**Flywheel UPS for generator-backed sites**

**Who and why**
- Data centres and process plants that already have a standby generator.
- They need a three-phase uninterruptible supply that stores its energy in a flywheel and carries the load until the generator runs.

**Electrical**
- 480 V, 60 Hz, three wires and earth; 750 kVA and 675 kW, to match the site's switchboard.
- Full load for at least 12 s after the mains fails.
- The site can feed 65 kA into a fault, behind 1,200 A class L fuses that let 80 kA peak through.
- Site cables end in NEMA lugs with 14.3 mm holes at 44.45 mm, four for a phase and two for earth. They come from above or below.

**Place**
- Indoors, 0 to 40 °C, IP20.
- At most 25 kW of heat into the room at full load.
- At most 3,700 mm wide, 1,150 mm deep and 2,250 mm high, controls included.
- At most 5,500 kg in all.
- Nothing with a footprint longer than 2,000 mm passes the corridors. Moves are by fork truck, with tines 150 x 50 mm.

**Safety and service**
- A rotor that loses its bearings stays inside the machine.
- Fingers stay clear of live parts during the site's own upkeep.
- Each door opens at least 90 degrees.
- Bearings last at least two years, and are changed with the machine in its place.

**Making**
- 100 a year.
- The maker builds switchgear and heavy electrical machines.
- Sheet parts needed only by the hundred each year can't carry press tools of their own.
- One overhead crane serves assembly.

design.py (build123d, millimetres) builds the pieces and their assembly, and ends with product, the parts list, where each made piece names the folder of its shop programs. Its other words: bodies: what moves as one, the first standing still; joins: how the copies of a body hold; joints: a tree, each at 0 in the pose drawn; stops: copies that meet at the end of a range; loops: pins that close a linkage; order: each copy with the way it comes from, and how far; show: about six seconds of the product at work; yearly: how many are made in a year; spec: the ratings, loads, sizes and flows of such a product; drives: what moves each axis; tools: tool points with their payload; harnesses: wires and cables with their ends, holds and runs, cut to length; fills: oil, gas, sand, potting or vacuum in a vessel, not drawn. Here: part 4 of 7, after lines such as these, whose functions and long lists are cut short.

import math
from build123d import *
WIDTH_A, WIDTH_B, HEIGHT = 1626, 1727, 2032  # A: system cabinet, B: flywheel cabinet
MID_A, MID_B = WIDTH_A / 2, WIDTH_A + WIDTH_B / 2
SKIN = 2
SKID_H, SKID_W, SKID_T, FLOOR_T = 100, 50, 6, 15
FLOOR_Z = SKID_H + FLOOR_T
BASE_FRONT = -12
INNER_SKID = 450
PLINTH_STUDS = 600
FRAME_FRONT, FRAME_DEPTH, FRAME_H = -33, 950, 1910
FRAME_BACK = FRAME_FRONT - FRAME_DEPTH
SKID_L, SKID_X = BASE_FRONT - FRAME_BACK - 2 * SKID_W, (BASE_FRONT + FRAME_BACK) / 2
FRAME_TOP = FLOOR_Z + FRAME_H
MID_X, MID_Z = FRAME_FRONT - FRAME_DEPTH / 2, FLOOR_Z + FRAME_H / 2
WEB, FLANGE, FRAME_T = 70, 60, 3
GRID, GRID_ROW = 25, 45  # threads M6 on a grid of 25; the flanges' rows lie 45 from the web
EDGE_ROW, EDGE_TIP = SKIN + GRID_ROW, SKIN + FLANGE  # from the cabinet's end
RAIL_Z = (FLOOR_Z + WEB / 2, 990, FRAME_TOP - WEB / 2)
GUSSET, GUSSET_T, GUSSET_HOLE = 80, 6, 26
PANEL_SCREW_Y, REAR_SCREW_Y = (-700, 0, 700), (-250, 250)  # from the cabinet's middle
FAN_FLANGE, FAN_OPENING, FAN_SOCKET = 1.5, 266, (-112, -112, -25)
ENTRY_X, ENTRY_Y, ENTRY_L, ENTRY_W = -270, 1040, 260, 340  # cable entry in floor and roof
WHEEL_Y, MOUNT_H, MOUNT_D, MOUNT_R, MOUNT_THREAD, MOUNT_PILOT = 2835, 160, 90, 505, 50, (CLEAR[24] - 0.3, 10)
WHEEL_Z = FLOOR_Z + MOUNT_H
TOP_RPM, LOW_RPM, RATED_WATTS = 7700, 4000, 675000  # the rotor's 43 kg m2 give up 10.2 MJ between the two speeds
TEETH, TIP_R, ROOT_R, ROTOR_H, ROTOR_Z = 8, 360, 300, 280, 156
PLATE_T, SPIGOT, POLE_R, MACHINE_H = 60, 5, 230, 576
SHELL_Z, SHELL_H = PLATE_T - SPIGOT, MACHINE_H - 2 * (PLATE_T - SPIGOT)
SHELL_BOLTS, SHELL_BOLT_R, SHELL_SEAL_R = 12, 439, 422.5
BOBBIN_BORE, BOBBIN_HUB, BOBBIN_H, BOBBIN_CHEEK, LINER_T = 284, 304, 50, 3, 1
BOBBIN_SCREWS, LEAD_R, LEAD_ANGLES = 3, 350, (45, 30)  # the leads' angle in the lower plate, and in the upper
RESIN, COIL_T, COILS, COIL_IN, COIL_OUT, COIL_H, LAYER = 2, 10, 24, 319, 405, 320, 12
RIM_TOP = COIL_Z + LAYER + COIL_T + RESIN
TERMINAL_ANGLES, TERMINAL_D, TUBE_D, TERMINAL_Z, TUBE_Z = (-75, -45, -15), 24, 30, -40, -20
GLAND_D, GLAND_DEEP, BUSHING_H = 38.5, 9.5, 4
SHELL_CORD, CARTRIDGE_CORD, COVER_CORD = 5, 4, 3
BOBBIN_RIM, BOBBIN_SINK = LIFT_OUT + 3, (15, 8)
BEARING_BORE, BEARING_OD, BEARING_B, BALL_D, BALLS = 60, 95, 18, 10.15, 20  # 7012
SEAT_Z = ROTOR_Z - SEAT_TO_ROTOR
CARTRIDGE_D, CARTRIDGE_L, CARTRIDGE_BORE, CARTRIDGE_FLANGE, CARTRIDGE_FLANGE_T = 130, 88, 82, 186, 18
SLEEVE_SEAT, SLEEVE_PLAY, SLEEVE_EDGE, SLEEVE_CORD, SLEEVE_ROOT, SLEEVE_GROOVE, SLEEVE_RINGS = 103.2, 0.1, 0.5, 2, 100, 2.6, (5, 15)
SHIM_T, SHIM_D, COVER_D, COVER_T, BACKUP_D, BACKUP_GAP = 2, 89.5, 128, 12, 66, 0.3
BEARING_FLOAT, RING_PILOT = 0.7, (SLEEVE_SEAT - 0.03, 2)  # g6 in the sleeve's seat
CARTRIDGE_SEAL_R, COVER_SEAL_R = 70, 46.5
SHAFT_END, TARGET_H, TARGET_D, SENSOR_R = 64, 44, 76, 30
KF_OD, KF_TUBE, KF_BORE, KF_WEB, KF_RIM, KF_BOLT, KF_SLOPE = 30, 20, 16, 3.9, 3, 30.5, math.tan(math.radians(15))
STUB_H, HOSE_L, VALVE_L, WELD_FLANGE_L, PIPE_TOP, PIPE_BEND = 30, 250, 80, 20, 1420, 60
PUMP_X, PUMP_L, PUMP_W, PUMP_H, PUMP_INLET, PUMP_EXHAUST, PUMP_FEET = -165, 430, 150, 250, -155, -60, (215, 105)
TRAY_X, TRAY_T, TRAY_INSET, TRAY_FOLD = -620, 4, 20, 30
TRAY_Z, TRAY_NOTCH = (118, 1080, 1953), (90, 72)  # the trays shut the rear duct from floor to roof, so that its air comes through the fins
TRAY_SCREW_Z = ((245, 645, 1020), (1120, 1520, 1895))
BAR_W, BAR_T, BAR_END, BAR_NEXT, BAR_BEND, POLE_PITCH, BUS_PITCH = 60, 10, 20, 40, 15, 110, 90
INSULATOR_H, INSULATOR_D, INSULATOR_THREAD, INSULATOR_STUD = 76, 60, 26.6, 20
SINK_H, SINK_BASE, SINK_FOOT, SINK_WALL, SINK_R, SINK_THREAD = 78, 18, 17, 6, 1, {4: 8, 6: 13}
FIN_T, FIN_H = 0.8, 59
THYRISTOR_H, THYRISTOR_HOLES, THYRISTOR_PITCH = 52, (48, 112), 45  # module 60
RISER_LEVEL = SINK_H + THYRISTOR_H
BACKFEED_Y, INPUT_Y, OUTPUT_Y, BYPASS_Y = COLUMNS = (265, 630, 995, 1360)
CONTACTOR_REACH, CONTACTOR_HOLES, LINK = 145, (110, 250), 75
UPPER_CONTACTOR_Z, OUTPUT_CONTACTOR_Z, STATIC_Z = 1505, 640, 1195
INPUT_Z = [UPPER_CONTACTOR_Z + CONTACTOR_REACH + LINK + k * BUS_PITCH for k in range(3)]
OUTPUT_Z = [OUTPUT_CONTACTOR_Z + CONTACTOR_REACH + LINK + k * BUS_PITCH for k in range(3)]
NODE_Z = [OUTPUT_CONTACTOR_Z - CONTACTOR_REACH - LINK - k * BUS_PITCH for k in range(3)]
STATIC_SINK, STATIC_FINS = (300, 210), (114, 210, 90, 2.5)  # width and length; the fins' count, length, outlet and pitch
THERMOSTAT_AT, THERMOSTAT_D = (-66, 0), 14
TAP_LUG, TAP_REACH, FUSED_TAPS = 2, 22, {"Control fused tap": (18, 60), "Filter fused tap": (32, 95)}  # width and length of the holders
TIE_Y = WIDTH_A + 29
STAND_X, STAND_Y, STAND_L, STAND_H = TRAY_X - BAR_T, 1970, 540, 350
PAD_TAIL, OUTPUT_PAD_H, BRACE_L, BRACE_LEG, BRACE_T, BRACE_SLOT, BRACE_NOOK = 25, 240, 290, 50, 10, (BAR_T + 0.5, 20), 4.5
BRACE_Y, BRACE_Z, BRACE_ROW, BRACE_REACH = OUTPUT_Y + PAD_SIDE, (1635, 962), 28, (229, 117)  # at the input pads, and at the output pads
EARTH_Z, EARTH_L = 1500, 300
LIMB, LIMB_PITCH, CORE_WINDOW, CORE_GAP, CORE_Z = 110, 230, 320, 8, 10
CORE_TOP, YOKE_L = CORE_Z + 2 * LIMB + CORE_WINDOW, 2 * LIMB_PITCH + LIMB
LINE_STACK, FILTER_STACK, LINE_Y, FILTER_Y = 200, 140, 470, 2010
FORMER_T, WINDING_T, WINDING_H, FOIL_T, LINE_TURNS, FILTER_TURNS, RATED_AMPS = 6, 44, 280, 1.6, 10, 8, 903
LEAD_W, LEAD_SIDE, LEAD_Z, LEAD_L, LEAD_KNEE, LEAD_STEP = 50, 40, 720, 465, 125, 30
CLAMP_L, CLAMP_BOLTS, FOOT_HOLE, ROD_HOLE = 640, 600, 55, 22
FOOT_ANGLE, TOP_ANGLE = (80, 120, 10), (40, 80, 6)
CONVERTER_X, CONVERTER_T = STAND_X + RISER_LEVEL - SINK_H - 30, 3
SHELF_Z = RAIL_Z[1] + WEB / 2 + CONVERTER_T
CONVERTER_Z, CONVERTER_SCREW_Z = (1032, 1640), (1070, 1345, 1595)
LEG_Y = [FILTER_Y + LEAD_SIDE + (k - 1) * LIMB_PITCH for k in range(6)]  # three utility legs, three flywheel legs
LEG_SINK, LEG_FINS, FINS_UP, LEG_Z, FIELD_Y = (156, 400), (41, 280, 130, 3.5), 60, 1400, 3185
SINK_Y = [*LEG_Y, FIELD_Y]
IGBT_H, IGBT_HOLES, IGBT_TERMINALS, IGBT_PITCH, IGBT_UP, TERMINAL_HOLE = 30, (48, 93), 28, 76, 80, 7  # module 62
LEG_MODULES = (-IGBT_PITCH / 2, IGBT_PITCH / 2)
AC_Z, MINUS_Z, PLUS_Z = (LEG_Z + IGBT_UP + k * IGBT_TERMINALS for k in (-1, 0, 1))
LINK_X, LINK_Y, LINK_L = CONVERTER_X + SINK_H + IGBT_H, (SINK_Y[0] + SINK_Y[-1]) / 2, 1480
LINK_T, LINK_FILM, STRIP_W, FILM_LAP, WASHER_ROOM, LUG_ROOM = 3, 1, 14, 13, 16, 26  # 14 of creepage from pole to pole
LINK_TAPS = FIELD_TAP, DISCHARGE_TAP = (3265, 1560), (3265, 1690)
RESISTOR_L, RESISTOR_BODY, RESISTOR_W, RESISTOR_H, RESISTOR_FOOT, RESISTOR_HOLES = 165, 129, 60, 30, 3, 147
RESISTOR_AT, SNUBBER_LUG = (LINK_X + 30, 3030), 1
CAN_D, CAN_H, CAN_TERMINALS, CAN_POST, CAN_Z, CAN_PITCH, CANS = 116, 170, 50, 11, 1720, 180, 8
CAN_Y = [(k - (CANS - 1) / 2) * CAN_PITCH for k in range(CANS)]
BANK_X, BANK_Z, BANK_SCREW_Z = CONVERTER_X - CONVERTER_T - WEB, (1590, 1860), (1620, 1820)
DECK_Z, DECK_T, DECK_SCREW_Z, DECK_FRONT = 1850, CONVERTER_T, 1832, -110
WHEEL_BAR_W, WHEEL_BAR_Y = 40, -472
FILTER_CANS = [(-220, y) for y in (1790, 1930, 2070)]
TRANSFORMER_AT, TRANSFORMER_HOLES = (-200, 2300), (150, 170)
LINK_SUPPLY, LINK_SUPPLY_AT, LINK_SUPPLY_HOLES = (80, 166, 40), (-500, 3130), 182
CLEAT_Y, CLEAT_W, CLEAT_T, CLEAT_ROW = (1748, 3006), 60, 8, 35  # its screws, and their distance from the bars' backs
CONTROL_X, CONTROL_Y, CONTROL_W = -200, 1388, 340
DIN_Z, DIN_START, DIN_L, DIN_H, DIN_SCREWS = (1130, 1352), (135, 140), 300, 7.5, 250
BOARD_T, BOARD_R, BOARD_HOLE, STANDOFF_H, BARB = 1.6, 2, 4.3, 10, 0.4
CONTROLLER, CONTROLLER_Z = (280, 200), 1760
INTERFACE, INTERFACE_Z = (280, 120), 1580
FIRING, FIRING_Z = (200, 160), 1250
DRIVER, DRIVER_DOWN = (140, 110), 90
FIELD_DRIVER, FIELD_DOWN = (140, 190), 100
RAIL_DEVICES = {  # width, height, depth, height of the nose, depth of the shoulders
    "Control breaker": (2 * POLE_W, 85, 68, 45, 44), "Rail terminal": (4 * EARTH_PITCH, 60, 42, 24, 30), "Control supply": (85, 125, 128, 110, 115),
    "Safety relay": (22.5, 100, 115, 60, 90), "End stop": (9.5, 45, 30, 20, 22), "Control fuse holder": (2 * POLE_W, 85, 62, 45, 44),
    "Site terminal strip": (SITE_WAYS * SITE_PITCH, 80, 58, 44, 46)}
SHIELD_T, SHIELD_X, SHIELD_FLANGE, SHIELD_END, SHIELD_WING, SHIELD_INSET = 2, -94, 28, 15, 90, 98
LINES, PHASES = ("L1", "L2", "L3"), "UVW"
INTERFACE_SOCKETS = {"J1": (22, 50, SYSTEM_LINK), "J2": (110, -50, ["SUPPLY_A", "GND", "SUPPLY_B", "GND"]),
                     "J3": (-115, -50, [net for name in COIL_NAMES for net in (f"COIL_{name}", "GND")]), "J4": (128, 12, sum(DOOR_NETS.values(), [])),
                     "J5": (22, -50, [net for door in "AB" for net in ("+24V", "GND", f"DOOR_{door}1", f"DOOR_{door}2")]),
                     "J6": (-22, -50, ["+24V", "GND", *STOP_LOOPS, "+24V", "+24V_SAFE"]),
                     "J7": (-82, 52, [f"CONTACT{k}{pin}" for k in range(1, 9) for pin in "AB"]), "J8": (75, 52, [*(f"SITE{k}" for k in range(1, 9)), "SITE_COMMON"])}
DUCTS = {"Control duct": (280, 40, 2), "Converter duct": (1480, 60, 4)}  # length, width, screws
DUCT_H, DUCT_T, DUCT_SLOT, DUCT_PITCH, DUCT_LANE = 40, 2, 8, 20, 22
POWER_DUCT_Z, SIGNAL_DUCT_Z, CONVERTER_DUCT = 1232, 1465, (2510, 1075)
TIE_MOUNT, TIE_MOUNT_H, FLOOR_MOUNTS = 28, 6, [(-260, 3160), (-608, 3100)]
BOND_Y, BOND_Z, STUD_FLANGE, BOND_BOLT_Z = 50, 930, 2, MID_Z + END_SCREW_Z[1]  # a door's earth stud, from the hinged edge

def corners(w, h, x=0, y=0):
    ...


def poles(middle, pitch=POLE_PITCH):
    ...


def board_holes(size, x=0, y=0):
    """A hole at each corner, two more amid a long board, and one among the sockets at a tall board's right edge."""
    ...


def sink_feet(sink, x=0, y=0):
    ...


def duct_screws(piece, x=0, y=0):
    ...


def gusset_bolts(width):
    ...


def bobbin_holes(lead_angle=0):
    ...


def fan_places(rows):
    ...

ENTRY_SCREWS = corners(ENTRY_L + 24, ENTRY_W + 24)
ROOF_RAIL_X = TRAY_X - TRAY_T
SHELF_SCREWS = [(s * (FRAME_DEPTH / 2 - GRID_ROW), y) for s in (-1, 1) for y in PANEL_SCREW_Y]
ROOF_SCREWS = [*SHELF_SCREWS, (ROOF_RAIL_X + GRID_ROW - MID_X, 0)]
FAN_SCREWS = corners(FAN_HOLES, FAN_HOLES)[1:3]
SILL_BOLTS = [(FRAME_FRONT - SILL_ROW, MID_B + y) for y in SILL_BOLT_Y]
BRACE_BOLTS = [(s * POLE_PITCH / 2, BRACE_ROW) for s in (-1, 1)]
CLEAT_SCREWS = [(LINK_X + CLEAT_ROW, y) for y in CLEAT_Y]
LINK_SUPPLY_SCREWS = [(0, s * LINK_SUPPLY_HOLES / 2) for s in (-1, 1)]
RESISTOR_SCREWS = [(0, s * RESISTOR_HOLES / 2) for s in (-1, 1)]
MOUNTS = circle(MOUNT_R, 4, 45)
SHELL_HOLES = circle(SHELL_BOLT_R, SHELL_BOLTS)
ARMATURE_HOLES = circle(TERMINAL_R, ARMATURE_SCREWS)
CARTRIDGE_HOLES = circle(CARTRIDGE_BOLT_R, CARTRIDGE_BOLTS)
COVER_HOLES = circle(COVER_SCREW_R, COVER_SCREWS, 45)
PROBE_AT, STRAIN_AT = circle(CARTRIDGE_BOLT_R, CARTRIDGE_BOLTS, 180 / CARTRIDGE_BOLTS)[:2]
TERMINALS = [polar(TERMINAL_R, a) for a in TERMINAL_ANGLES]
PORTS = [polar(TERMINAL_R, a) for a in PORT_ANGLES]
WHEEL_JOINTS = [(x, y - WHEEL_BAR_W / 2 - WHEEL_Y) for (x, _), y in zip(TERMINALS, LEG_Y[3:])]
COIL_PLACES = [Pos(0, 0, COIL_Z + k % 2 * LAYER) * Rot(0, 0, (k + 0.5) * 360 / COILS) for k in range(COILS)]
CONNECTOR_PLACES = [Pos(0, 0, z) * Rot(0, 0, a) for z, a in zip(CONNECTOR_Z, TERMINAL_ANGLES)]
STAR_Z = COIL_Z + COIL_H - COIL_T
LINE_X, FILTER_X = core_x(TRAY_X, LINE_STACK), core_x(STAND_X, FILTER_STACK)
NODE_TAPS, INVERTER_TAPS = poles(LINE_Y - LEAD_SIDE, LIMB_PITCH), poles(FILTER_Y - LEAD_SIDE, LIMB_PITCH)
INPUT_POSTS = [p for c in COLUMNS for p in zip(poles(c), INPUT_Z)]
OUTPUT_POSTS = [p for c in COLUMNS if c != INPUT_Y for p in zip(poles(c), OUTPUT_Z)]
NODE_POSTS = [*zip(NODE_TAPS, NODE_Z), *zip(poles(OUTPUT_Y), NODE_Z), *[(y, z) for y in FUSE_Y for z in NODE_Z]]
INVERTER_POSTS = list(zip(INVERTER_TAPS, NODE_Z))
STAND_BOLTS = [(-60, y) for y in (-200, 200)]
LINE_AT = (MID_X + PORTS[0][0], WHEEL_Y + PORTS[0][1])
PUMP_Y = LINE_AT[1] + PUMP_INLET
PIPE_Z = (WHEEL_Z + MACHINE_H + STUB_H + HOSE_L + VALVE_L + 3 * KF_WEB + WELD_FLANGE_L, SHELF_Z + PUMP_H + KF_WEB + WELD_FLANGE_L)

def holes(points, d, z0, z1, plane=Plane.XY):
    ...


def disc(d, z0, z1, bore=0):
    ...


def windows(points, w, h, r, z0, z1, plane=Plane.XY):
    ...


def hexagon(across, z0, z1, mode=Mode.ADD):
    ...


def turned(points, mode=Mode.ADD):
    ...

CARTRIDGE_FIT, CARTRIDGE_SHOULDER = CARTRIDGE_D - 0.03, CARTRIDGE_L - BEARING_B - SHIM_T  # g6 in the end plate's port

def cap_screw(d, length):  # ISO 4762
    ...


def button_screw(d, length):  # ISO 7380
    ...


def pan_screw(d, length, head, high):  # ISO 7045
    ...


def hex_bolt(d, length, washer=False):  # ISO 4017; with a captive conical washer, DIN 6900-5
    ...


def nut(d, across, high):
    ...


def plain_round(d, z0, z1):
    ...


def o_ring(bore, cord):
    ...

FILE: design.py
def make_board_standoff():
    with BuildPart() as standoff:
        hexagon(7, 0, STANDOFF_H)
        disc(4, -6, 0)
        holes([(0, 0)], 4, 2, STANDOFF_H)
    return standoff.part


def make_board_support():
    pin, catch = BOARD_HOLE / 2 - 0.05, STANDOFF_H + BOARD_T + 0.05
    with BuildPart() as support:
        hexagon(7, 0, STANDOFF_H)
        disc(4, -6, 0)
        turned([(0, STANDOFF_H), (pin, STANDOFF_H), (pin, catch), (BOARD_HOLE / 2 + BARB, catch), (1.4, catch + 3.5), (0, catch + 3.5)])
        windows([(0, 0)], 10, 1.6, 0, 4, catch + 3.5)
    return support.part


def make_button_screw_m4():
    return button_screw(4, 12)


def make_panel_screw():  # ISO 7380-2
    """The serrations under its flange lock it, and bite through the coat, which earths the panel."""
    with BuildPart() as screw:
        add(button_screw(6, 12))
        disc(13.6, 0, 1.1)
    return screw.part


def make_shield_screw():  # DIN 923
    with BuildPart() as screw:
        disc(13, 0, 3.1)
        fillet(screw.edges().group_by(Axis.Z)[-1], 0.8)
        windows([(0, 0)], 13, 1.6, 0, 1.6, 3.1)
        disc(8, -SHIELD_T, 0)
        disc(6, -SHIELD_T - 9, -SHIELD_T)
    return screw.part


def make_plinth_screw():
    return button_screw(8, 12)


def make_pan_screw_m4x8():
    return pan_screw(4, 8, 8, 3.1)


def make_pan_screw_m4x10():
    return pan_screw(4, 10, 8, 3.1)


def make_housing_screw():
    return cap_screw(16, 80)


def make_target_screw():
    return cap_screw(16, 70)


def make_cartridge_screw():
    return cap_screw(10, 35)


def make_bobbin_screw():
    return cap_screw(8, 60)


def make_module_screw():
    return cap_screw(6, 16)


def make_cover_screw():
    return cap_screw(6, 20)


def make_bolt_m6x12():
    return hex_bolt(6, 12, washer=True)


def make_bolt_m6x16():
    return hex_bolt(6, 16, washer=True)


def make_bolt_m6x20():
    return hex_bolt(6, 20, washer=True)


def make_bolt_m8x16():
    return hex_bolt(8, 16, washer=True)


def make_bolt_m8x25():
    return hex_bolt(8, 25, washer=True)


def make_bolt_m10x25():
    return hex_bolt(10, 25, washer=True)


def make_bolt_m12x30():
    return hex_bolt(12, 30, washer=True)


def make_bolt_m12x40():
    return hex_bolt(12, 40, washer=True)


def make_bolt_m12x90():
    return hex_bolt(12, 90, washer=True)


def make_bolt_m12x100():
    return hex_bolt(12, 100, washer=True)


def make_line_yoke_bolt():
    return hex_bolt(12, LINE_STACK + 40)


def make_filter_yoke_bolt():
    return hex_bolt(12, FILTER_STACK + 40)


def make_mount_bolt():
    return hex_bolt(24, 100)


def make_nut_m6():
    return nut(6, 10, 5.2)


def make_nut_m8():
    return nut(8, 13, 6.8)


def make_nut_m10():
    return nut(10, 16, 8.4)


def make_nut_m12():
    return nut(12, 18, 10.8)


def make_tie_rod():
    return plain_round(10, -CORE_TOP - 15, 0)


def make_plinth_stud():
    return plain_round(8, -16, 0)


def make_earth_stud():
    with BuildPart() as stud:
        disc(16, 0, STUD_FLANGE)
        disc(6, STUD_FLANGE, STUD_FLANGE + 12)
    return stud.part


def make_door_bumper():
    return plain_round(10, -4, 0)


def make_housing_seal():
    return o_ring(2 * SHELL_SEAL_R - SHELL_CORD, SHELL_CORD)


def make_cartridge_seal():
    return o_ring(2 * CARTRIDGE_SEAL_R - CARTRIDGE_CORD, CARTRIDGE_CORD)


def make_cover_seal():
    return o_ring(2 * COVER_SEAL_R - COVER_CORD, COVER_CORD)


def make_damping_ring():
    return o_ring(SLEEVE_ROOT, SLEEVE_CORD)


def make_terminal_seal():
    return o_ring(TUBE_D, 5)


# Where each copy sits, how it is joined and when it goes in. One function a module; each gives its steps of assembly.

PLACES, JOINS, BODIES, JOINTS, STOPS, LOOPS, DRIVES, RAILS = {}, [], {"cabinets": []}, [], [], [], [], {}
UP, DOWN, OUT, IN, LEFT, RIGHT = (Vector(*v) for v in ((0, 0, 1), (0, 0, -1), (1, 0, 0), (-1, 0, 0), (0, -1, 0), (0, 1, 0)))
OVER, HANGING, RISING = Rot(180, 0, 0), Rot(0, 0, -90), Rot(0, 0, 90)


def facing(way, x, y, z):
    """An upright place whose z looks the given way."""
    return Plane((x, y, z), UP.cross(way), way).location


def spread(place, points, z=0, turn=Location()):
    return [place * Pos(x, y, z) * turn for x, y in points]


def axis_of(place):
    return Vector(*(round(v, 6) for v in place.z_axis.direction))


def at(piece, *places):
    """Lists further copies of a piece and gives their names."""
    first = len(PLACES.setdefault(piece, [])) + 1
    PLACES[piece] += places
    return [f"{piece}-{first + k}" for k in range(len(places))]


def copies(piece, part):
    return [place * part for place in PLACES[piece]]


def put(names, *moves):
    """A step of assembly; the moves lead from the copies' places outward."""
    if len(moves) > 1:
        return {"put": names, "path": [list(m) for m in moves]}
    return {"put": names, "from": list(moves[0].normalized()), "travel": moves[0].length} if moves else {"put": names}


def fit(piece, places, travel=40):
    """Copies that go in along their own axis."""
    return put(at(piece, *places), axis_of(places[0]) * travel)


def aside(name, steps, *moves):
    return [{"group": name, "steps": steps}, put(["@" + name], *moves)]


def join(how, ones, others):
    """Joins copies pair by pair, or each of them to a single other."""
    JOINS.extend([a, b, how] for a, b in zip(ones, others * len(ones)))


def moving(name, names, kind, on, place, axis, **more):
    BODIES[name] = names
    JOINTS.append({"name": name, "type": kind, "on": on, "moves": name, "at": list(place.position), "axis": list(axis), **more})


def base(kind, width, mid):
    """Beams and skids, arc-welded under the plate; the cabinet's free end has a plinth cover."""
    x, end = SKID_X, LEFT if kind == "System" else RIGHT
    plate = at(f"{kind} base plate", Pos(MID_X, mid, SKID_H))
    beams = at(f"{kind} base beam", facing(IN, BASE_FRONT, mid, 0), facing(OUT, FRAME_BACK, mid, 0))
    skids = at("Skid", *[facing(-way, x, mid + way.Y * y, 0) for way in (LEFT, RIGHT) for y in (width / 2 - SKIN, INNER_SKID + SKID_W)])
    join("weld", beams + skids, plate)
    side, points = facing(end, x, mid + end.Y * (width / 2 - SKIN), 0), [(s * PLINTH_STUDS / 2, SKID_H / 2) for s in (-1, 1)]
    cover, studs = at("End plinth cover", side), at("Plinth stud", *spread(side, points))
    join("weld", studs, cover)
    return [put(plate), put(beams, DOWN * 120), put(skids, DOWN * 120),
            *aside(f"{kind.lower()} end plinth", [put(cover), put(studs, end * -30)], end * 40),
            put(at("Nut M8", *spread(side, points, -SKID_T, OVER)), end * -70, DOWN * 120)]


def frame(kind, width, mid, tray_back, *moves):
    """Posts, rails and gussets, arc-welded in a jig and bolted to the base. The flywheel cabinet's front sill is bolted in later."""
    steps, posts, sides = [], [], []
    for way in (LEFT, RIGHT):
        y = mid + way.Y * (width / 2 - SKIN)
        posts.append(at("Corner post", *[facing(way, x, y, MID_Z) * RISING for x in (FRAME_FRONT - WEB / 2, FRAME_BACK + WEB / 2)]))
        sides.append(at("Side rail", *[facing(way, MID_X, y, z) for z in RAIL_Z[::2]]))
        upright = at("Upright", facing(way, tray_back - WEB / 2, y, MID_Z) * RISING)
        for member in posts[-1] + upright:
            join("weld", sides[-1], [member])
        steps.append([put(upright), put(sides[-1], way * 80), put(posts[-1], way * 80)])
    sill = at("Flywheel sill", facing(OUT, FRAME_FRONT, mid, RAIL_Z[0])) if kind == "Flywheel" else []
    fronts = at(f"{kind} rail", *[facing(OUT, FRAME_FRONT, mid, z) for z in RAIL_Z[len(sill):]])
    rears = at(f"{kind} rail", *[facing(IN, FRAME_BACK, mid, z) for z in RAIL_Z])
    roof_rail = at(f"{kind} rail", facing(IN, ROOF_RAIL_X, mid, RAIL_Z[2]))
    RAILS[kind] = dict(zip(("sill", "middle", "top", "rear", "roof"), sill + fronts + rears[2:] + roof_rail))
    nooks = corners(FRAME_DEPTH - 2 * FLANGE, width - 2 * EDGE_TIP, MID_X, mid)
    gussets = at("Corner gusset", *[Pos(x, y, FLOOR_Z) * Rot(0, 0, turn) for (x, y), turn in zip(nooks, (0, -90, 90, 180))])
    join("weld", gussets, [sides[0][0], sides[1][0]])
    join("weld", gussets[:2], rears[:1])
    join("weld", gussets[2:], [] if sill else fronts[:1])
    for pair, rails in zip(posts, sides):
        join("weld", fronts, pair[:1])
        join("weld", rears, pair[1:])
        join("weld", roof_rail, rails[1:])
    welding = [*steps[0], put(fronts + rears + roof_rail, RIGHT * 80), *aside(f"{kind.lower()} frame side", steps[1], RIGHT * 80), put(gussets, DOWN * 40)]
    return [*aside(f"{kind.lower()} frame", welding, *moves), fit("Bolt M12x30", spread(Pos(MID_X, mid, FLOOR_Z), gusset_bolts(width), GUSSET_T), 120)]


def tray_screws(way, x, width, mid, heights):
    return fit("Panel screw", [facing(way, x, mid + s * (width / 2 - EDGE_ROW), z) for s in (-1, 1) for z in heights])


def board_on_standoffs(piece, size, places, screwed=0):
    """A board snaps on nylon supports; a screw and a metal standoff at one corner lock it."""
    points = board_holes(size)
    corner = [place * Pos(points[screwed]) for place in places]
    supports = [at("Board support", *spread(place, points[:screwed] + points[screwed + 1:])) for place in places]
    boards = fit(piece, [place * Pos(0, 0, STANDOFF_H) for place in places])
    for board, pins in zip(boards["put"], supports):
        JOINS.extend([board, pin, "snap"] for pin in pins)
    return [put(sum(supports, []), axis_of(places[0]) * 40), fit("Board standoff", corner), boards,
            fit("Pan screw M4x8", [place * Pos(0, 0, STANDOFF_H + BOARD_T) for place in corner])]


def finned_sinks(piece, fins, places, up=0):
    """The fins are bonded in with heat-conducting epoxy."""
    steps = []
    for place in places:
        sink, pack = at(piece, place), at(fins, place * Pos(0, up, SINK_H - SINK_BASE - FIN_H))
        join("glue", pack, sink)
        steps += aside(sink[0].lower(), [put(sink), put(pack, IN * 80)], OUT * 700)
    return steps


def sensed_bar(piece, place, kind, sensor, thread, *moves):
    """A bar that goes in with its current sensor, which is pushed on straight, or threaded round the bar's bend."""
    bar, case = at(piece, place), at(f"Current {kind}", sensor)
    join("clamp", case, bar)
    return aside(f"{bar[0].lower()} with {kind}", [put(bar), put(case, DOWN * thread) if thread else {"put": case, "along": bar[0]}], *moves)


def ducts(piece, places):
    return [fit(piece, places), fit("Button screw M4", [p for place in places for p in spread(place, duct_screws(piece), DUCT_T)], 60)]


def duct_covers():
    steps = []
    for piece in DUCTS:
        steps.append(fit(f"{piece} cover", PLACES[piece], 8))
        join("snap", steps[-1]["put"], [f"{piece}-{k + 1}" for k in range(len(PLACES[piece]))])
    return steps


def tie_mounts(on, places, *moves):
    step = put(at("Tie mount", *places), *moves)
    join("glue", step["put"], [on])
    return step


def inductor(kind, stack, x, y, *way_out):
    """Core, coils and clamps, varnished as one, then bolted to the base and to its risers."""
    foot, limbs = Pos(x, y, FLOOR_Z), [(0, v) for v in poles(0, LIMB_PITCH)]
    window, sides = CORE_Z + LIMB, [Rot(0, 0, turn) * Pos(stack / 2, 0, 0) for turn in (0, 180)]
    yokes = at(f"{kind} core yoke", foot * Pos(0, 0, CORE_Z), foot * Pos(0, 0, CORE_TOP - LIMB))
    gaps = [at(f"{kind} core gap", foot * Pos(0, 0, z)) for z in (window, window + CORE_WINDOW - CORE_GAP)]
    cores, formers = (at(f"{kind} {piece}", *spread(foot, limbs, window + CORE_GAP)) for piece in ("core limb", "coil former"))
    coils = at(f"{kind} winding", *spread(foot, limbs, window + (CORE_WINDOW - WINDING_H) / 2))
    feet = at("Inductor foot", *[foot * side for side in sides])
    tops = at("Inductor top angle", *[foot * side * Pos(0, 0, CORE_TOP) * OVER for side in sides])
    for packing, yoke in zip(gaps, yokes):
        join("glue", packing, [yoke])
        join("glue", cores, packing)
    join("glue", coils, formers)  # the impregnating varnish bonds them
    join("glue", formers, gaps[0])
    steps = [put(yokes[:1]), put(gaps[0], UP * 40), put(cores, UP * 40), put(formers, UP * 400)]
    for (_, v), coil in zip(limbs, coils):  # wound on a mandrel; both leads are welded on before it goes over its former
        back = x - stack / 2 - FORMER_T - WINDING_T - LEAD_STEP - BAR_T
        start, finish = (at(piece, facing(OUT, back, y + v + s * LEAD_SIDE, LEAD_Z) * HANGING) for piece, s in (("Start lead", 1), ("Winding lead", -1)))
        join("weld", start + finish, [coil])
        steps += aside(coil.lower(), [put([coil]), put(start, UP * 320), put(finish, IN * 120)], UP * 400)
    bolts = [(s * CLAMP_BOLTS / 2, z) for s in (-1, 1) for z in (LIMB / 2, CORE_TOP - LIMB / 2)]
    grip = [stack / 2 + angle[2] for angle in (FOOT_ANGLE, TOP_ANGLE)] * 2
    nuts, rods = at("Nut M12", *[facing(IN, x - g, y + v, FLOOR_Z + z) for (v, z), g in zip(bolts, grip)]), corners(stack + 2 * ROD_HOLE, LIMB_PITCH)
    steps += [put(gaps[1], UP * 250), put(yokes[1:], UP * 250), put([feet[0], tops[0]], OUT * 120), put(feet[1:], IN * 120), put(tops[1:], UP * 250),
              fit(f"{kind} yoke bolt", [facing(OUT, x + g, y + v, FLOOR_Z + z) for (v, z), g in zip(bolts, grip)], stack + 120),
              put(nuts[:2], IN * 45, LEFT * 80), put(nuts[2:], IN * 45, RIGHT * 80),
              fit("Tie rod", spread(foot, rods, CORE_TOP + 15), 700), fit("Nut M10", spread(foot, rods, CORE_TOP), 120)]
    return [*aside(f"{kind.lower()} inductor", steps, UP * 80, OUT * 10, *way_out),
            fit("Bolt M12x30", spread(foot, corners(stack + 2 * FOOT_HOLE, CLAMP_BOLTS), FOOT_ANGLE[2]), 95)]


def lead_bolts(tray_x, y, lug=0):
    """lug: the thickness of what lies on the outer leads."""
    face = facing(OUT, tray_x + RISER_LEVEL, 0, LEAD_Z)
    points = [(v + s * LEAD_SIDE, lug * (s < 0)) for v in poles(y, LIMB_PITCH) for s in (-1, 1)]
    return [fit("Bolt M12x40", [face * Pos(v, 0, 2 * BAR_T + t) for v, t in points], 50), fit("Nut M12", [face * Pos(v, 0) * OVER for v, _ in points])]


def insulators(face, points):
    return [fit("Bus insulator", spread(face, points)), fit("Bolt M12x30", spread(face, points, -TRAY_T, OVER), 80)]

def switchgear():
    """Three buses run along the trays on insulators; the risers cross them on spacers."""
    face, bus_front = facing(OUT, TRAY_X, 0, 0), INSULATOR_H + BAR_T
    statics, fed = (BACKFEED_Y, INPUT_Y), (BACKFEED_Y, INPUT_Y, BYPASS_Y)
    contactors = [(y, UPPER_CONTACTOR_Z) for y in fed] + [(OUTPUT_Y, OUTPUT_CONTACTOR_Z)]
    thyristors = [(y, STATIC_Z) for c in statics for y in poles(c)]

    def risers(piece, starts, z, turn):
        return put([name for line, y in zip(LINES, starts) for name in at(f"{piece} {line}", face * Pos(y, z, RISER_LEVEL) * turn)], OUT * 120, LEFT * WIDTH_A)

    steps = []
    for piece, span, heights in zip(("Lower switchgear tray", "Upper switchgear tray"), (TRAY_Z[:2], TRAY_Z[1:]), TRAY_SCREW_Z):
        steps += [put(at(piece, face * Pos(MID_A, sum(span) / 2)), OUT * 35, *[UP * 80] * (span[0] < RAIL_Z[0]), LEFT * WIDTH_A),
                  tray_screws(OUT, TRAY_X, WIDTH_A, MID_A, heights)]
    steps += [*insulators(face, INPUT_POSTS + OUTPUT_POSTS + NODE_POSTS),
              put(at("Main bus bar", *spread(face, [(MID_A, z) for z in INPUT_Z + OUTPUT_Z], INSULATOR_H)), OUT * 10, LEFT * WIDTH_A),
              put(at("Node bus bar", *spread(face, [(MID_A, z) for z in NODE_Z], INSULATOR_H)), OUT * 600),
              fit("Contactor", spread(face, contactors), 700),
              fit("Bolt M8x16", spread(face, [p for y, z in contactors for p in corners(*CONTACTOR_HOLES, y, z)], 6)),
              *finned_sinks("Thyristor heat sink", "Thyristor fin pack", spread(face, [(y, STATIC_Z) for y in statics])),
              fit("Bolt M6x16", spread(face, [p for y in statics for p in sink_feet(STATIC_SINK, y, STATIC_Z)], SINK_WALL)),
              fit("Thyristor module", spread(face, thyristors, SINK_H), 600),
              fit("Module screw", spread(face, [p for y, z in thyristors for p in corners(*THYRISTOR_HOLES, y, z)], SINK_H + 5.5)),
              fit("Sink thermostat", spread(face * Pos(THERMOSTAT_AT), [(y, STATIC_Z) for y in statics], SINK_H), 100)]
    spaced = [p for c in fed for p in zip(poles(c), INPUT_Z)] + [p for c in (BACKFEED_Y, BYPASS_Y) for p in zip(poles(c), OUTPUT_Z)] + NODE_POSTS[:6]
    inlets, outlets = list(zip(poles(OUTPUT_Y), INPUT_Z)), list(zip(poles(OUTPUT_Y), OUTPUT_Z))
    steps += [fit("Bus spacer", spread(face, spaced + outlets, bus_front)),
              *[risers("Contactor link", poles(y), z + CONTACTOR_REACH, RISING) for y, z in contactors],
              risers("Contactor link", poles(OUTPUT_Y), OUTPUT_CONTACTOR_Z - CONTACTOR_REACH, HANGING),
              risers("Bypass bar", poles(BYPASS_Y), UPPER_CONTACTOR_Z - CONTACTOR_REACH, HANGING),
              risers("Static bypass bar", poles(BACKFEED_Y), STATIC_Z, HANGING),
              risers("Line feed bar", poles(INPUT_Y), STATIC_Z, HANGING),
              risers("Inductor riser", NODE_TAPS, LEAD_Z, HANGING)]
    for y, _ in thyristors:
        top = face * Pos(y, UPPER_CONTACTOR_Z - CONTACTOR_REACH, RISER_LEVEL)
        steps += sensed_bar("Thyristor link", top * HANGING, "transformer", top * Pos(0, -70, BAR_T / 2) * Rot(-90, 0, 0), 130, OUT * 600)
    earth = [(OUTPUT_Y + s * (EARTH_L / 2 - BAR_END), EARTH_Z) for s in (-1, 1)]
    top = RISER_LEVEL + BAR_T
    taps = {(y, UPPER_CONTACTOR_Z + s * CONTACTOR_REACH): Rot(0, 0, 90 - 90 * s) for s in (1, -1) for y in poles(BYPASS_Y)[1:]}
    terminals = [(y, z + s * CONTACTOR_REACH) for c, z in contactors for y in poles(c) for s in (-1, 1)]
    braces = face * Pos(BRACE_Y, BRACE_Z[0]) * Rot(0, 0, 180), facing(IN, FRAME_FRONT - FRAME_T, BRACE_Y, BRACE_Z[1])
    return [*steps,
            fit("Bolt M12x90", spread(face, spaced, top), 100),
            fit("Control fused tap", [face * Pos(*p, top) * turn for p, turn in taps.items()]),
            fit("Bolt M12x30", [face * Pos(*p, top + TAP_LUG * (p in taps)) for p in terminals]),
            fit("Thyristor snubber", spread(face, [(y, z + THYRISTOR_PITCH / 2) for y, z in thyristors], top, Rot(0, 0, 180))),
            fit("Bolt M10x25", [face * Pos(y, v, top + SNUBBER_LUG * (v >= z)) for y, z in thyristors for v in poles(z, THYRISTOR_PITCH)], 60),
            *board_on_standoffs("Firing board", FIRING, [face * Pos(OUTPUT_Y, FIRING_Z)]),
            fit("Earth bar", [face * Pos(OUTPUT_Y, EARTH_Z)], 700), fit("Bolt M12x30", spread(face, earth, BAR_T)), fit("Nut M12", spread(face, earth, -TRAY_T, OVER)),
            fit("Input brace", braces[:1], 700), put(at("Output brace", braces[1]), IN * 80, UP * 100, OUT * 300),
            *[fit("Bolt M6x16", spread(brace, BRACE_BOLTS, BRACE_T), 80) for brace in braces],
            fit("Input pad", spread(face, inlets, bus_front)), fit("Bolt M12x40", spread(face, inlets, bus_front + BAR_T), 50),
            fit("Bolt M12x30", spread(face * Pos(-BAR_NEXT, 0), inlets, bus_front + BAR_T)),
            put(at("Output pad", *spread(face, outlets, top)), UP * 310, OUT * 500), fit("Bolt M12x100", spread(face, outlets, top + BAR_T), 110),
            fit("Bolt M12x30", spread(face * Pos(0, -BAR_NEXT), outlets, top + BAR_T)),
            *inductor("Line", LINE_STACK, LINE_X, LINE_Y, RIGHT * 20, OUT * 600), *lead_bolts(TRAY_X, LINE_Y)]


def controls():
    bottom, row = RAIL_Z[1] + WEB / 2, FRAME_FRONT - GRID_ROW
    face, screws = facing(OUT, CONTROL_X, CONTROL_Y, 0), [s * DIN_SCREWS / 2 for s in (-1, 1)]
    rails = at("DIN rail", *spread(face, [(0, z) for z in DIN_Z]))
    steps = [put(at("Control tray", face * Pos(0, bottom))), put(rails, OUT * 200), fit("Button screw M4", spread(face, [(y, z) for y in screws for z in DIN_Z], 1))]
    rows = (["Control fuse holder"] * 2 + ["Control breaker"] * 2 + ["Rail terminal"], ["Control supply"] * 2 + ["Safety relay", "Site terminal strip"])
    for y, z, rail, devices in zip(DIN_START, DIN_Z, rails, rows):
        for device in ["End stop", *devices, "End stop"]:
            width = RAIL_DEVICES[device][0]
            case = at(device, face * Pos(y - width / 2, z, DIN_H))
            if device == "End stop":
                join("clamp", case, [rail])
            steps.append(put(case, LEFT * (CONTROL_W + 20)))
            y -= width
    steps += board_on_standoffs("Controller board", CONTROLLER, [face * Pos(0, CONTROLLER_Z)])
    steps += board_on_standoffs("Interface board", INTERFACE, [face * Pos(0, INTERFACE_Z)])
    steps += ducts("Control duct", spread(face, [(0, POWER_DUCT_Z), (0, SIGNAL_DUCT_Z)]))
    return [*aside("controls", steps, OUT * 300),
            fit("Panel screw", [Pos(row, CONTROL_Y + y, bottom + SKIN) for y in screws]),
            fit("Panel screw", [Pos(row, CONTROL_Y + y, FRAME_TOP - WEB - SKIN) * OVER for y in screws])]


def armature(machine):
    """Coils, connectors and terminals, soldered and potted into one cartridge."""
    coils = at("Armature coil", *[machine * place for place in COIL_PLACES])
    rings = [at(f"Phase connector {phase}", machine * place)[0] for phase, place in zip(PHASES, CONNECTOR_PLACES)]
    star, casting = at("Star ring", machine * Pos(0, 0, STAR_Z)), at("Armature casting", machine)
    rods, tubes = at("Phase terminal", *spread(machine, TERMINALS, TERMINAL_Z)), at("Terminal tube", *spread(machine, TERMINALS, TUBE_Z))
    for ring, angle in zip(rings, TERMINAL_ANGLES):
        first = round((angle + 180 / TEETH) * COILS / 360 - 0.5) % 3
        join("solder", coils[first::3], [ring])
    join("solder", coils, star)
    join("solder", rods, rings)
    join("glue", tubes, rods)
    JOINS.extend([casting[0], insert, "overmould"] for insert in coils + rings + star + tubes)  # cast under vacuum
    steps = [put(coils[::2]), put(coils[1::2], UP * 350), put(star, UP * 60)]
    steps += [put([ring], DOWN * 80) for ring in rings[::-1]]
    return [*steps, put(rods, DOWN * 60), put(tubes, DOWN * 180), {"put": casting, "in_place": "poured"}]


def field_coil(name, plate, lead_angle):
    """The feedthrough goes in first, and its leads are laid in the plate's channel. The wound bobbin is bedded on the plate in heat-conducting epoxy,
    with its tails in the channel too; they are crimped to the leads and sleeved where the channel ends, inside the bobbin's bore."""
    plate, floor = plate * Rot(0, 0, lead_angle), PLATE_T + BOBBIN_CHEEK
    bobbin, liner = at("Field bobbin", plate * Pos(0, 0, PLATE_T)), at("Field liner", plate * Pos(0, 0, floor))
    field, lift = (at(piece, plate * Pos(0, 0, floor + LINER_T)) for piece in ("Field coil", "Lift coil"))
    join("glue", bobbin + field + lift, liner)  # the impregnating resin bonds them
    return [fit("Field feedthrough", [plate * Pos(LEAD_R, 0) * OVER], 90),
            *aside(name, [put(bobbin), *({"put": layer, "in_place": "wound"} for layer in (liner, field, lift))], axis_of(plate) * 150),
            fit("Bobbin screw", spread(plate, bobbin_holes(), PLATE_T + BOBBIN_H - BOBBIN_SINK[1]), 130)]


def cartridge(name, seat, washer, rotor):
    """A bearing in its cartridge, pressed on the shaft and screwed into the end plate."""
    inward, bearing = axis_of(seat), seat * Pos(0, 0, CARTRIDGE_L - BEARING_B)
    inner = at("Bearing inner ring", bearing)
    join("press", inner, rotor[:1])
    rotor += inner
    shoulder, ring = seat * Pos(0, 0, CARTRIDGE_SHOULDER), seat * Pos(0, 0, CARTRIDGE_L + BEARING_FLOAT)
    sleeve = [put(at("Bearing sleeve", shoulder)), *(put(at("Damping ring", shoulder * Pos(0, 0, z)), inward * way) for z, way in zip(SLEEVE_RINGS, (-20, 20)))]
    steps = [put(at("Bearing cartridge", seat)), *aside(f"sleeve of the {name}", sleeve, inward * 40), put(at(washer, shoulder), inward * 40),
             put(at("Bearing outer ring", bearing) + inner, inward * 40), put(at("Retaining ring", ring), inward * 40),
             fit("Cover screw", spread(ring, COVER_HOLES, COVER_T))]
    return [put(at("Cartridge seal", seat * Pos(0, 0, 0.4 * CARTRIDGE_CORD)), inward * -60), *aside(name, steps, inward * -160),
            fit("Cartridge screw", spread(seat, CARTRIDGE_HOLES, -CARTRIDGE_FLANGE_T, OVER), 80),
            put(at("Cover seal", seat * Pos(0, 0, 1.2 - CARTRIDGE_FLANGE_T)), inward * -60),
            fit("Temperature probe", spread(seat, [PROBE_AT], -CARTRIDGE_FLANGE_T, OVER), 60)]


def flywheel_machine():
    """A crane lowers it by its three eyes onto the open base; the frame is then set round it from behind."""
    machine = Pos(MID_X, WHEEL_Y, WHEEL_Z)
    top, lower = machine * Pos(0, 0, MACHINE_H), machine * Pos(0, 0, SEAT_Z)
    upper, lid = top * OVER, top * Pos(0, 0, CARTRIDGE_FLANGE_T)
    under, shaft_end = lower * Pos(0, 0, -CARTRIDGE_FLANGE_T) * OVER, top * Pos(0, 0, -SHAFT_END)
    shell, stack = at("Housing shell", machine * Pos(0, 0, SHELL_Z)), at("Laminated ring", machine * Pos(0, 0, ROTOR_Z))
    rotor = at("Rotor", machine * Pos(0, 0, ROTOR_Z + ROTOR_H / 2))
    target, screw = at("Speed target", shaft_end), at("Target screw", shaft_end * Pos(0, 0, TARGET_H))
    join("press", stack, shell)  # a shrink fit
    join("glue", ["Field bobbin-1", "Field bobbin-2"], ["Lower end plate-1", "Upper end plate-1"])
    turning = rotor + target + screw
    steps = [put(at("Lower end plate", machine)), *field_coil("lower field coil", machine, LEAD_ANGLES[0]),
             fit("Terminal seal", spread(machine, TERMINALS, PLATE_T - GLAND_DEEP + 2.5), 120),
             fit("Compression bushing", spread(machine, TERMINALS, PLATE_T - BUSHING_H), 120),
             fit("Armature spacer", [machine * Pos(0, 0, PLATE_T)], 120), fit("Housing seal", [machine * Pos(0, 0, SHELL_Z + 2)], 120),
             *aside("stator", [put(shell), put(stack, UP * 400)], UP * 120), fit("Housing screw", spread(machine, SHELL_HOLES, 0, OVER), 130),
             *aside("armature cartridge", armature(machine), UP * 600), fit("Armature screw", spread(machine, ARMATURE_HOLES, RIM_TOP), 500),
             put(rotor, UP * 500), fit("Housing seal", [machine * Pos(0, 0, SHELL_Z + SHELL_H - 2)]),
             *aside("upper end", [put(at("Upper end plate", upper)), *field_coil("upper field coil", upper, LEAD_ANGLES[1])], UP * 120),
             fit("Housing screw", spread(top, SHELL_HOLES), 130),
             *cartridge("lower cartridge", lower, "Bearing shim", turning), *cartridge("upper cartridge", upper, "Wave spring", turning),
             fit("Bearing load sensor", spread(lower, [STRAIN_AT], -CARTRIDGE_FLANGE_T, OVER), 60), put(target, UP * 130), put(screw, UP * 160),
             fit("Bearing cover", [under], 60), fit("Cover screw", spread(under, COVER_HOLES, COVER_T), 60),
             fit("Sensor cover", [lid]), fit("Cover screw", spread(lid, COVER_HOLES, COVER_T)),
             fit("Speed sensor", [lid * Pos(SENSOR_R, 0, COVER_T)], 80), fit("Accelerometer", [lid * Pos(-SENSOR_R, 0, COVER_T)]),
             fit("Vacuum stub", spread(top, PORTS), 80), fit("Stud insulator", spread(top, WHEEL_JOINTS), 80),
             put([at(f"Armature bar {phase}", machine * Pos(x, 0, 0))[0] for phase, (x, _) in zip(PHASES, TERMINALS)], LEFT * 650),
             fit("Bolt M12x30", spread(machine, TERMINALS, TERMINAL_Z - BAR_T, OVER))]
    moving("rotor", turning, "hinge", "cabinets", PLACES["Rotor"][0], UP)
    torque = RATED_WATTS / (2 * math.pi / 60)
    DRIVES.append({"joint": "rotor", "by": ["Armature coil-1", "Rotor-1"], "rated": round(torque / TOP_RPM, -1), "peak": round(torque / LOW_RPM, -1),
                   "speed": 6 * TOP_RPM, "brake": False})
    mounts = at("Flywheel mount", *spread(machine, MOUNTS, -MOUNT_H))
    join("weld", mounts, ["Flywheel base plate-1"])
    return [put(mounts, UP * 80), tie_mounts("Flywheel base plate-1", spread(Location(), FLOOR_MOUNTS, FLOOR_Z, RISING), UP * 40),
            *aside("flywheel machine", steps, UP * 300), fit("Mount bolt", spread(machine, MOUNTS, SHELL_Z), 120)]


def flange_joint(face, parts, *onward):
    """A centering ring on a flange that looks up, then the parts that stand on it, then the clamp."""
    middles = [place * Pos(0, 0, KF_WEB / 2) for place in face]
    rings = at("Centering ring", *middles)
    return [put(rings, UP * 20), *parts, put(at("Flange clamp jaw", *middles), RIGHT * 25), put(at("Flange clamp", *middles), LEFT * 55, *onward)]


def shelf_and_vacuum():
    shelf, pump = Pos(0, 0, SHELF_Z), Pos(PUMP_X, PUMP_Y, SHELF_Z) * HANGING
    line, gauge = spread(Pos(MID_X, WHEEL_Y, WHEEL_Z + MACHINE_H), PORTS, STUB_H)
    web = Pos(0, 0, KF_WEB)
    hose_top = line * web * Pos(0, 0, HOSE_L)
    valve_top = hose_top * web * Pos(0, 0, VALVE_L)
    inlet, exhaust = (Pos(PUMP_X, PUMP_Y - x, SHELF_Z + PUMP_H) for x in (PUMP_INLET, PUMP_EXHAUST))
    pipe, flanges = at("Vacuum pipe", Pos(*LINE_AT, PIPE_Z[0])), at("Weld flange", valve_top * web, inlet * web)
    join("weld", flanges, pipe)  # TIG
    steps = [fit("Vacuum pump", [pump]), fit("Bolt M8x16", spread(pump, corners(*PUMP_FEET), -CONVERTER_T, OVER), 95),
             *flange_joint([gauge], [fit("Vacuum gauge", [gauge * web], 20)]),
             *flange_joint([line], [fit("Vacuum hose", [line * web], 200)]),
             *flange_joint([hose_top], [fit("Vacuum valve", [hose_top * web])]),
             *flange_joint([valve_top, inlet], aside("vacuum pipe", [put(pipe), put(flanges, DOWN * 100)], UP * 40), UP * 250, OUT * 450),
             *flange_joint([exhaust], [fit("Mist filter", [exhaust * web])]),
             fit("Filter capacitor", spread(shelf, FILTER_CANS)), fit("Nut M12", spread(shelf, FILTER_CANS, -CONVERTER_T, OVER)),
             fit("Control transformer", spread(shelf, [TRANSFORMER_AT])), fit("Bolt M6x12", spread(shelf, corners(*TRANSFORMER_HOLES, *TRANSFORMER_AT), 3), 220)]
    held = (("Vacuum stub-2", "Vacuum gauge-1"), ("Vacuum stub-1", "Vacuum hose-1"), ("Vacuum hose-1", "Vacuum valve-1"),
            ("Vacuum valve-1", flanges[0]), ("Vacuum pump-1", flanges[1]), ("Vacuum pump-1", "Mist filter-1"))
    JOINS.extend([f"Flange clamp-{k}", part, "clamp"] for k, pair in enumerate(held, 1) for part in pair)
    return steps


def filter_bay():
    face = facing(OUT, STAND_X, 0, 0)
    stand = [put(at("Bus stand", Pos(STAND_X, STAND_Y, FLOOR_Z))), *insulators(face, INVERTER_POSTS),
             put([at(f"Inverter bar {line}", face * Pos(TIE_Y, z, INSULATOR_H))[0] for line, z in zip(LINES, NODE_Z)], OUT * 40),
             fit("Bus spacer", spread(face, INVERTER_POSTS, INSULATOR_H + BAR_T)),
             put([at(f"Inductor riser {line}", face * Pos(y, LEAD_Z, RISER_LEVEL) * HANGING)[0] for line, y in zip(LINES, INVERTER_TAPS)], OUT * 40),
             fit("Bolt M12x90", spread(face, INVERTER_POSTS, RISER_LEVEL + BAR_T), 100)]
    return [*aside("inverter bus", stand, UP * 80, RIGHT * 80, OUT * 800),
            fit("Bolt M12x30", spread(Pos(STAND_X, STAND_Y, FLOOR_Z), STAND_BOLTS, TRAY_T)), *inductor("Filter", FILTER_STACK, FILTER_X, FILTER_Y, LEFT * 800),
            put([RAILS["Flywheel"]["sill"]], OUT * 100), fit("Bolt M8x16", spread(Pos(0, 0, FLOOR_Z), SILL_BOLTS, FRAME_T), 100)]


def converters():
    """Six phase legs and the field chopper on one laminated DC link."""
    face, bank, link = (facing(OUT, x, 0, 0) for x in (CONVERTER_X, BANK_X, LINK_X))
    legs, choppers, front = [y + m for y in LEG_Y for m in LEG_MODULES], [FIELD_Y + m for m in LEG_MODULES], 2 * LINK_T + LINK_FILM
    modules = [(y + m, MINUS_Z) for y in SINK_Y for m in LEG_MODULES]
    cans = [(LINK_Y + y, CAN_Z) for y in CAN_Y]
    plus = [(y, PLUS_Z) for y in choppers] + [(y, z - CAN_TERMINALS / 2) for y, z in cans]
    minus = [(y, MINUS_Z) for y in choppers] + [(y, z + CAN_TERMINALS / 2) for y, z in cans]
    steps = [put(at("Shelf", Pos(MID_X, MID_B, SHELF_Z)), UP * 35, OUT * 1000), fit("Panel screw", spread(Pos(MID_X, MID_B, SHELF_Z), SHELF_SCREWS)),
             put(at("Converter tray", face * Pos(MID_B, sum(CONVERTER_Z) / 2)), OUT * 80, RIGHT * WIDTH_B),
             tray_screws(OUT, CONVERTER_X, WIDTH_B, MID_B, CONVERTER_SCREW_Z),
             put(at("Capacitor tray", bank * Pos(MID_B, sum(BANK_Z) / 2)), IN * 10, RIGHT * WIDTH_B),
             tray_screws(IN, BANK_X - CONVERTER_T, WIDTH_B, MID_B, BANK_SCREW_Z),
             fit("Link capacitor", spread(bank, cans), 750), fit("Nut M12", spread(bank, cans, -CONVERTER_T, OVER)),
             *finned_sinks("Converter heat sink", "Converter fin pack", spread(face, [(y, LEG_Z) for y in LEG_Y]), FINS_UP),
             *finned_sinks("Field heat sink", "Converter fin pack", [face * Pos(FIELD_Y, LEG_Z)], FINS_UP),
             fit("Bolt M6x16", spread(face, [p for y in SINK_Y for p in sink_feet(LEG_SINK, y, LEG_Z)], SINK_WALL)),
             fit("IGBT module", spread(face, modules, SINK_H), 600),
             fit("Module screw", spread(face, [p for y, z in modules for p in corners(*IGBT_HOLES, y, z)], SINK_H + 5.5)),
             *board_on_standoffs("Gate driver board", DRIVER, spread(face, [(y, LEG_Z - DRIVER_DOWN) for y in LEG_Y], SINK_H)),
             *board_on_standoffs("Field driver board", FIELD_DRIVER, [face * Pos(FIELD_Y, LEG_Z - FIELD_DOWN, SINK_H)], screwed=1),
             *ducts("Converter duct", [face * Pos(*CONVERTER_DUCT)])]
    sensor = Pos(0, SHELF_Z + 100, BAR_T / 2) * Rot(-90, 0, 0)
    for y in LEG_Y[:3]:
        steps += sensed_bar("Utility phase bar", link * Pos(y, AC_Z), "transducer", link * Pos(y, 0) * sensor, 510, UP * 41, OUT * 80, UP * 300, OUT * 600)
    for phase, y, (x, _) in zip(PHASES, LEG_Y[3:], WHEEL_JOINTS):
        steps += sensed_bar(f"Flywheel phase bar {phase}", link * Pos(y, AC_Z), "transducer", link * Pos(y - WHEEL_BAR_W / 2, 0) * sensor, None, UP * 110, OUT * 600)
        steps[-1]["turn"] = {"at": [MID_X + x + BAR_END, y, WHEEL_Z + MACHINE_H + INSULATOR_H + BAR_T], "axis": list(RIGHT), "angle": 15}
    shelf, supply = Pos(0, 0, SHELF_Z), Pos(*LINK_SUPPLY_AT, SHELF_Z)
    steps += [fit("Bolt M6x20", spread(link, [(y, AC_Z) for y in legs], BAR_T)), fit("Bolt M6x12", spread(link, [(y, AC_Z) for y in choppers])),
              fit("Filter fused tap", spread(link, [(y, LEAD_Z) for y in INVERTER_TAPS], 2 * BAR_T)), *lead_bolts(STAND_X, FILTER_Y, TAP_LUG),
              put(at("Bolt M12x40", *spread(Pos(MID_X, WHEEL_Y, WHEEL_Z + MACHINE_H), WHEEL_JOINTS, INSULATOR_H + 2 * BAR_T)), UP * 130, OUT * 500),
              put(at("Phase cleat", shelf * Pos(LINK_X, MID_B)), OUT * 30, UP * 20, OUT * 500), fit("Bolt M6x16", spread(shelf, CLEAT_SCREWS, CLEAT_T), 30),
              put(at("Link supply", supply), UP * 20, OUT * 550), fit("Pan screw M4x8", spread(supply, LINK_SUPPLY_SCREWS, 2), 60)]
    positive, film = at("Positive link plate", link * Pos(LINK_Y, PLUS_Z)), at("Link insulation", link * Pos(LINK_Y, PLUS_Z, LINK_T))
    negative = at("Negative link plate", link * Pos(LINK_Y, MINUS_Z, LINK_T + LINK_FILM))
    strips = at("Module strip", link * Pos(LINK_Y, MINUS_Z)) + at("Capacitor strip", link * Pos(LINK_Y, CAN_Z + CAN_TERMINALS / 2))
    join("solder", strips, negative)
    join("glue", positive + negative, film)
    resistor = Pos(*RESISTOR_AT, DECK_Z - DECK_T / 2) * Rot(0, 180, 0)
    deck = [put(at("Air deck", Pos(BANK_X, MID_B, DECK_Z))), fit("Discharge resistor", [resistor]), fit("Pan screw M4x8", spread(resistor, RESISTOR_SCREWS, RESISTOR_FOOT))]
    return [*steps, *aside("DC link", [put(negative), put(strips, IN * 20), put(film, IN * 20), put(positive, IN * 20)], OUT * 600),
            fit("Bolt M6x12", spread(link, plus, LINK_T)), fit("Bolt M6x16", spread(link, minus, front)),
            fit("Snubber capacitor", spread(link, [(y, (PLUS_Z + MINUS_Z) / 2) for y in legs], LINK_T)),
            fit("Bolt M6x12", spread(link, [(y, PLUS_Z) for y in legs], LINK_T + SNUBBER_LUG), 60),
            fit("Bolt M6x16", spread(link, [(y, MINUS_Z) for y in legs], front + SNUBBER_LUG), 60),
            fit("Bolt M8x16", spread(link, LINK_TAPS, LINK_T)), fit("Nut M8", spread(link, LINK_TAPS, 0, OVER), 20),
            *aside("air deck", deck, DOWN * 10, OUT * 750),
            fit("Panel screw", spread(bank, [(MID_B + y, DECK_SCREW_Z) for y in PANEL_SCREW_Y], DECK_T)),
            fit("Panel screw", [Pos(FRAME_FRONT - GRID_ROW, MID_B + y, FRAME_TOP - WEB - DECK_T) * OVER for y in PANEL_SCREW_Y])]


def gland_plate(z):
    place = Pos(ENTRY_X, ENTRY_Y, z)
    return [fit("Gland plate", [place]), fit("Button screw M4", spread(place, ENTRY_SCREWS, SKIN))]


def roof_with_fans(kind, mid, rows):
    """The roof goes on over the finished wiring; each fan is plugged in and dropped into it from above."""
    top = Pos(MID_X, mid, FRAME_TOP + SKIN)
    steps = [fit(f"{kind} roof", [top * Pos(0, 0, -SKIN)], 120), fit("Panel screw", spread(top, ROOF_SCREWS))]
    places = spread(top, fan_places(rows))
    for place in places:
        fan = at("Fan frame", place) + at("Fan impeller", place)
        name = f"fan {len(PLACES['Fan frame'])}"
        moving(name, fan[1:], "hinge", "cabinets", place, UP)
        DRIVES.append({"joint": name, "by": fan, "rated": 0.35, "peak": 0.6, "speed": 6 * 2750, "brake": False})
        steps.append(put(fan, UP * 100))
    return [*steps, fit("Button screw M4", [p for place in places for p in spread(place, FAN_SCREWS, FAN_FLANGE)])]
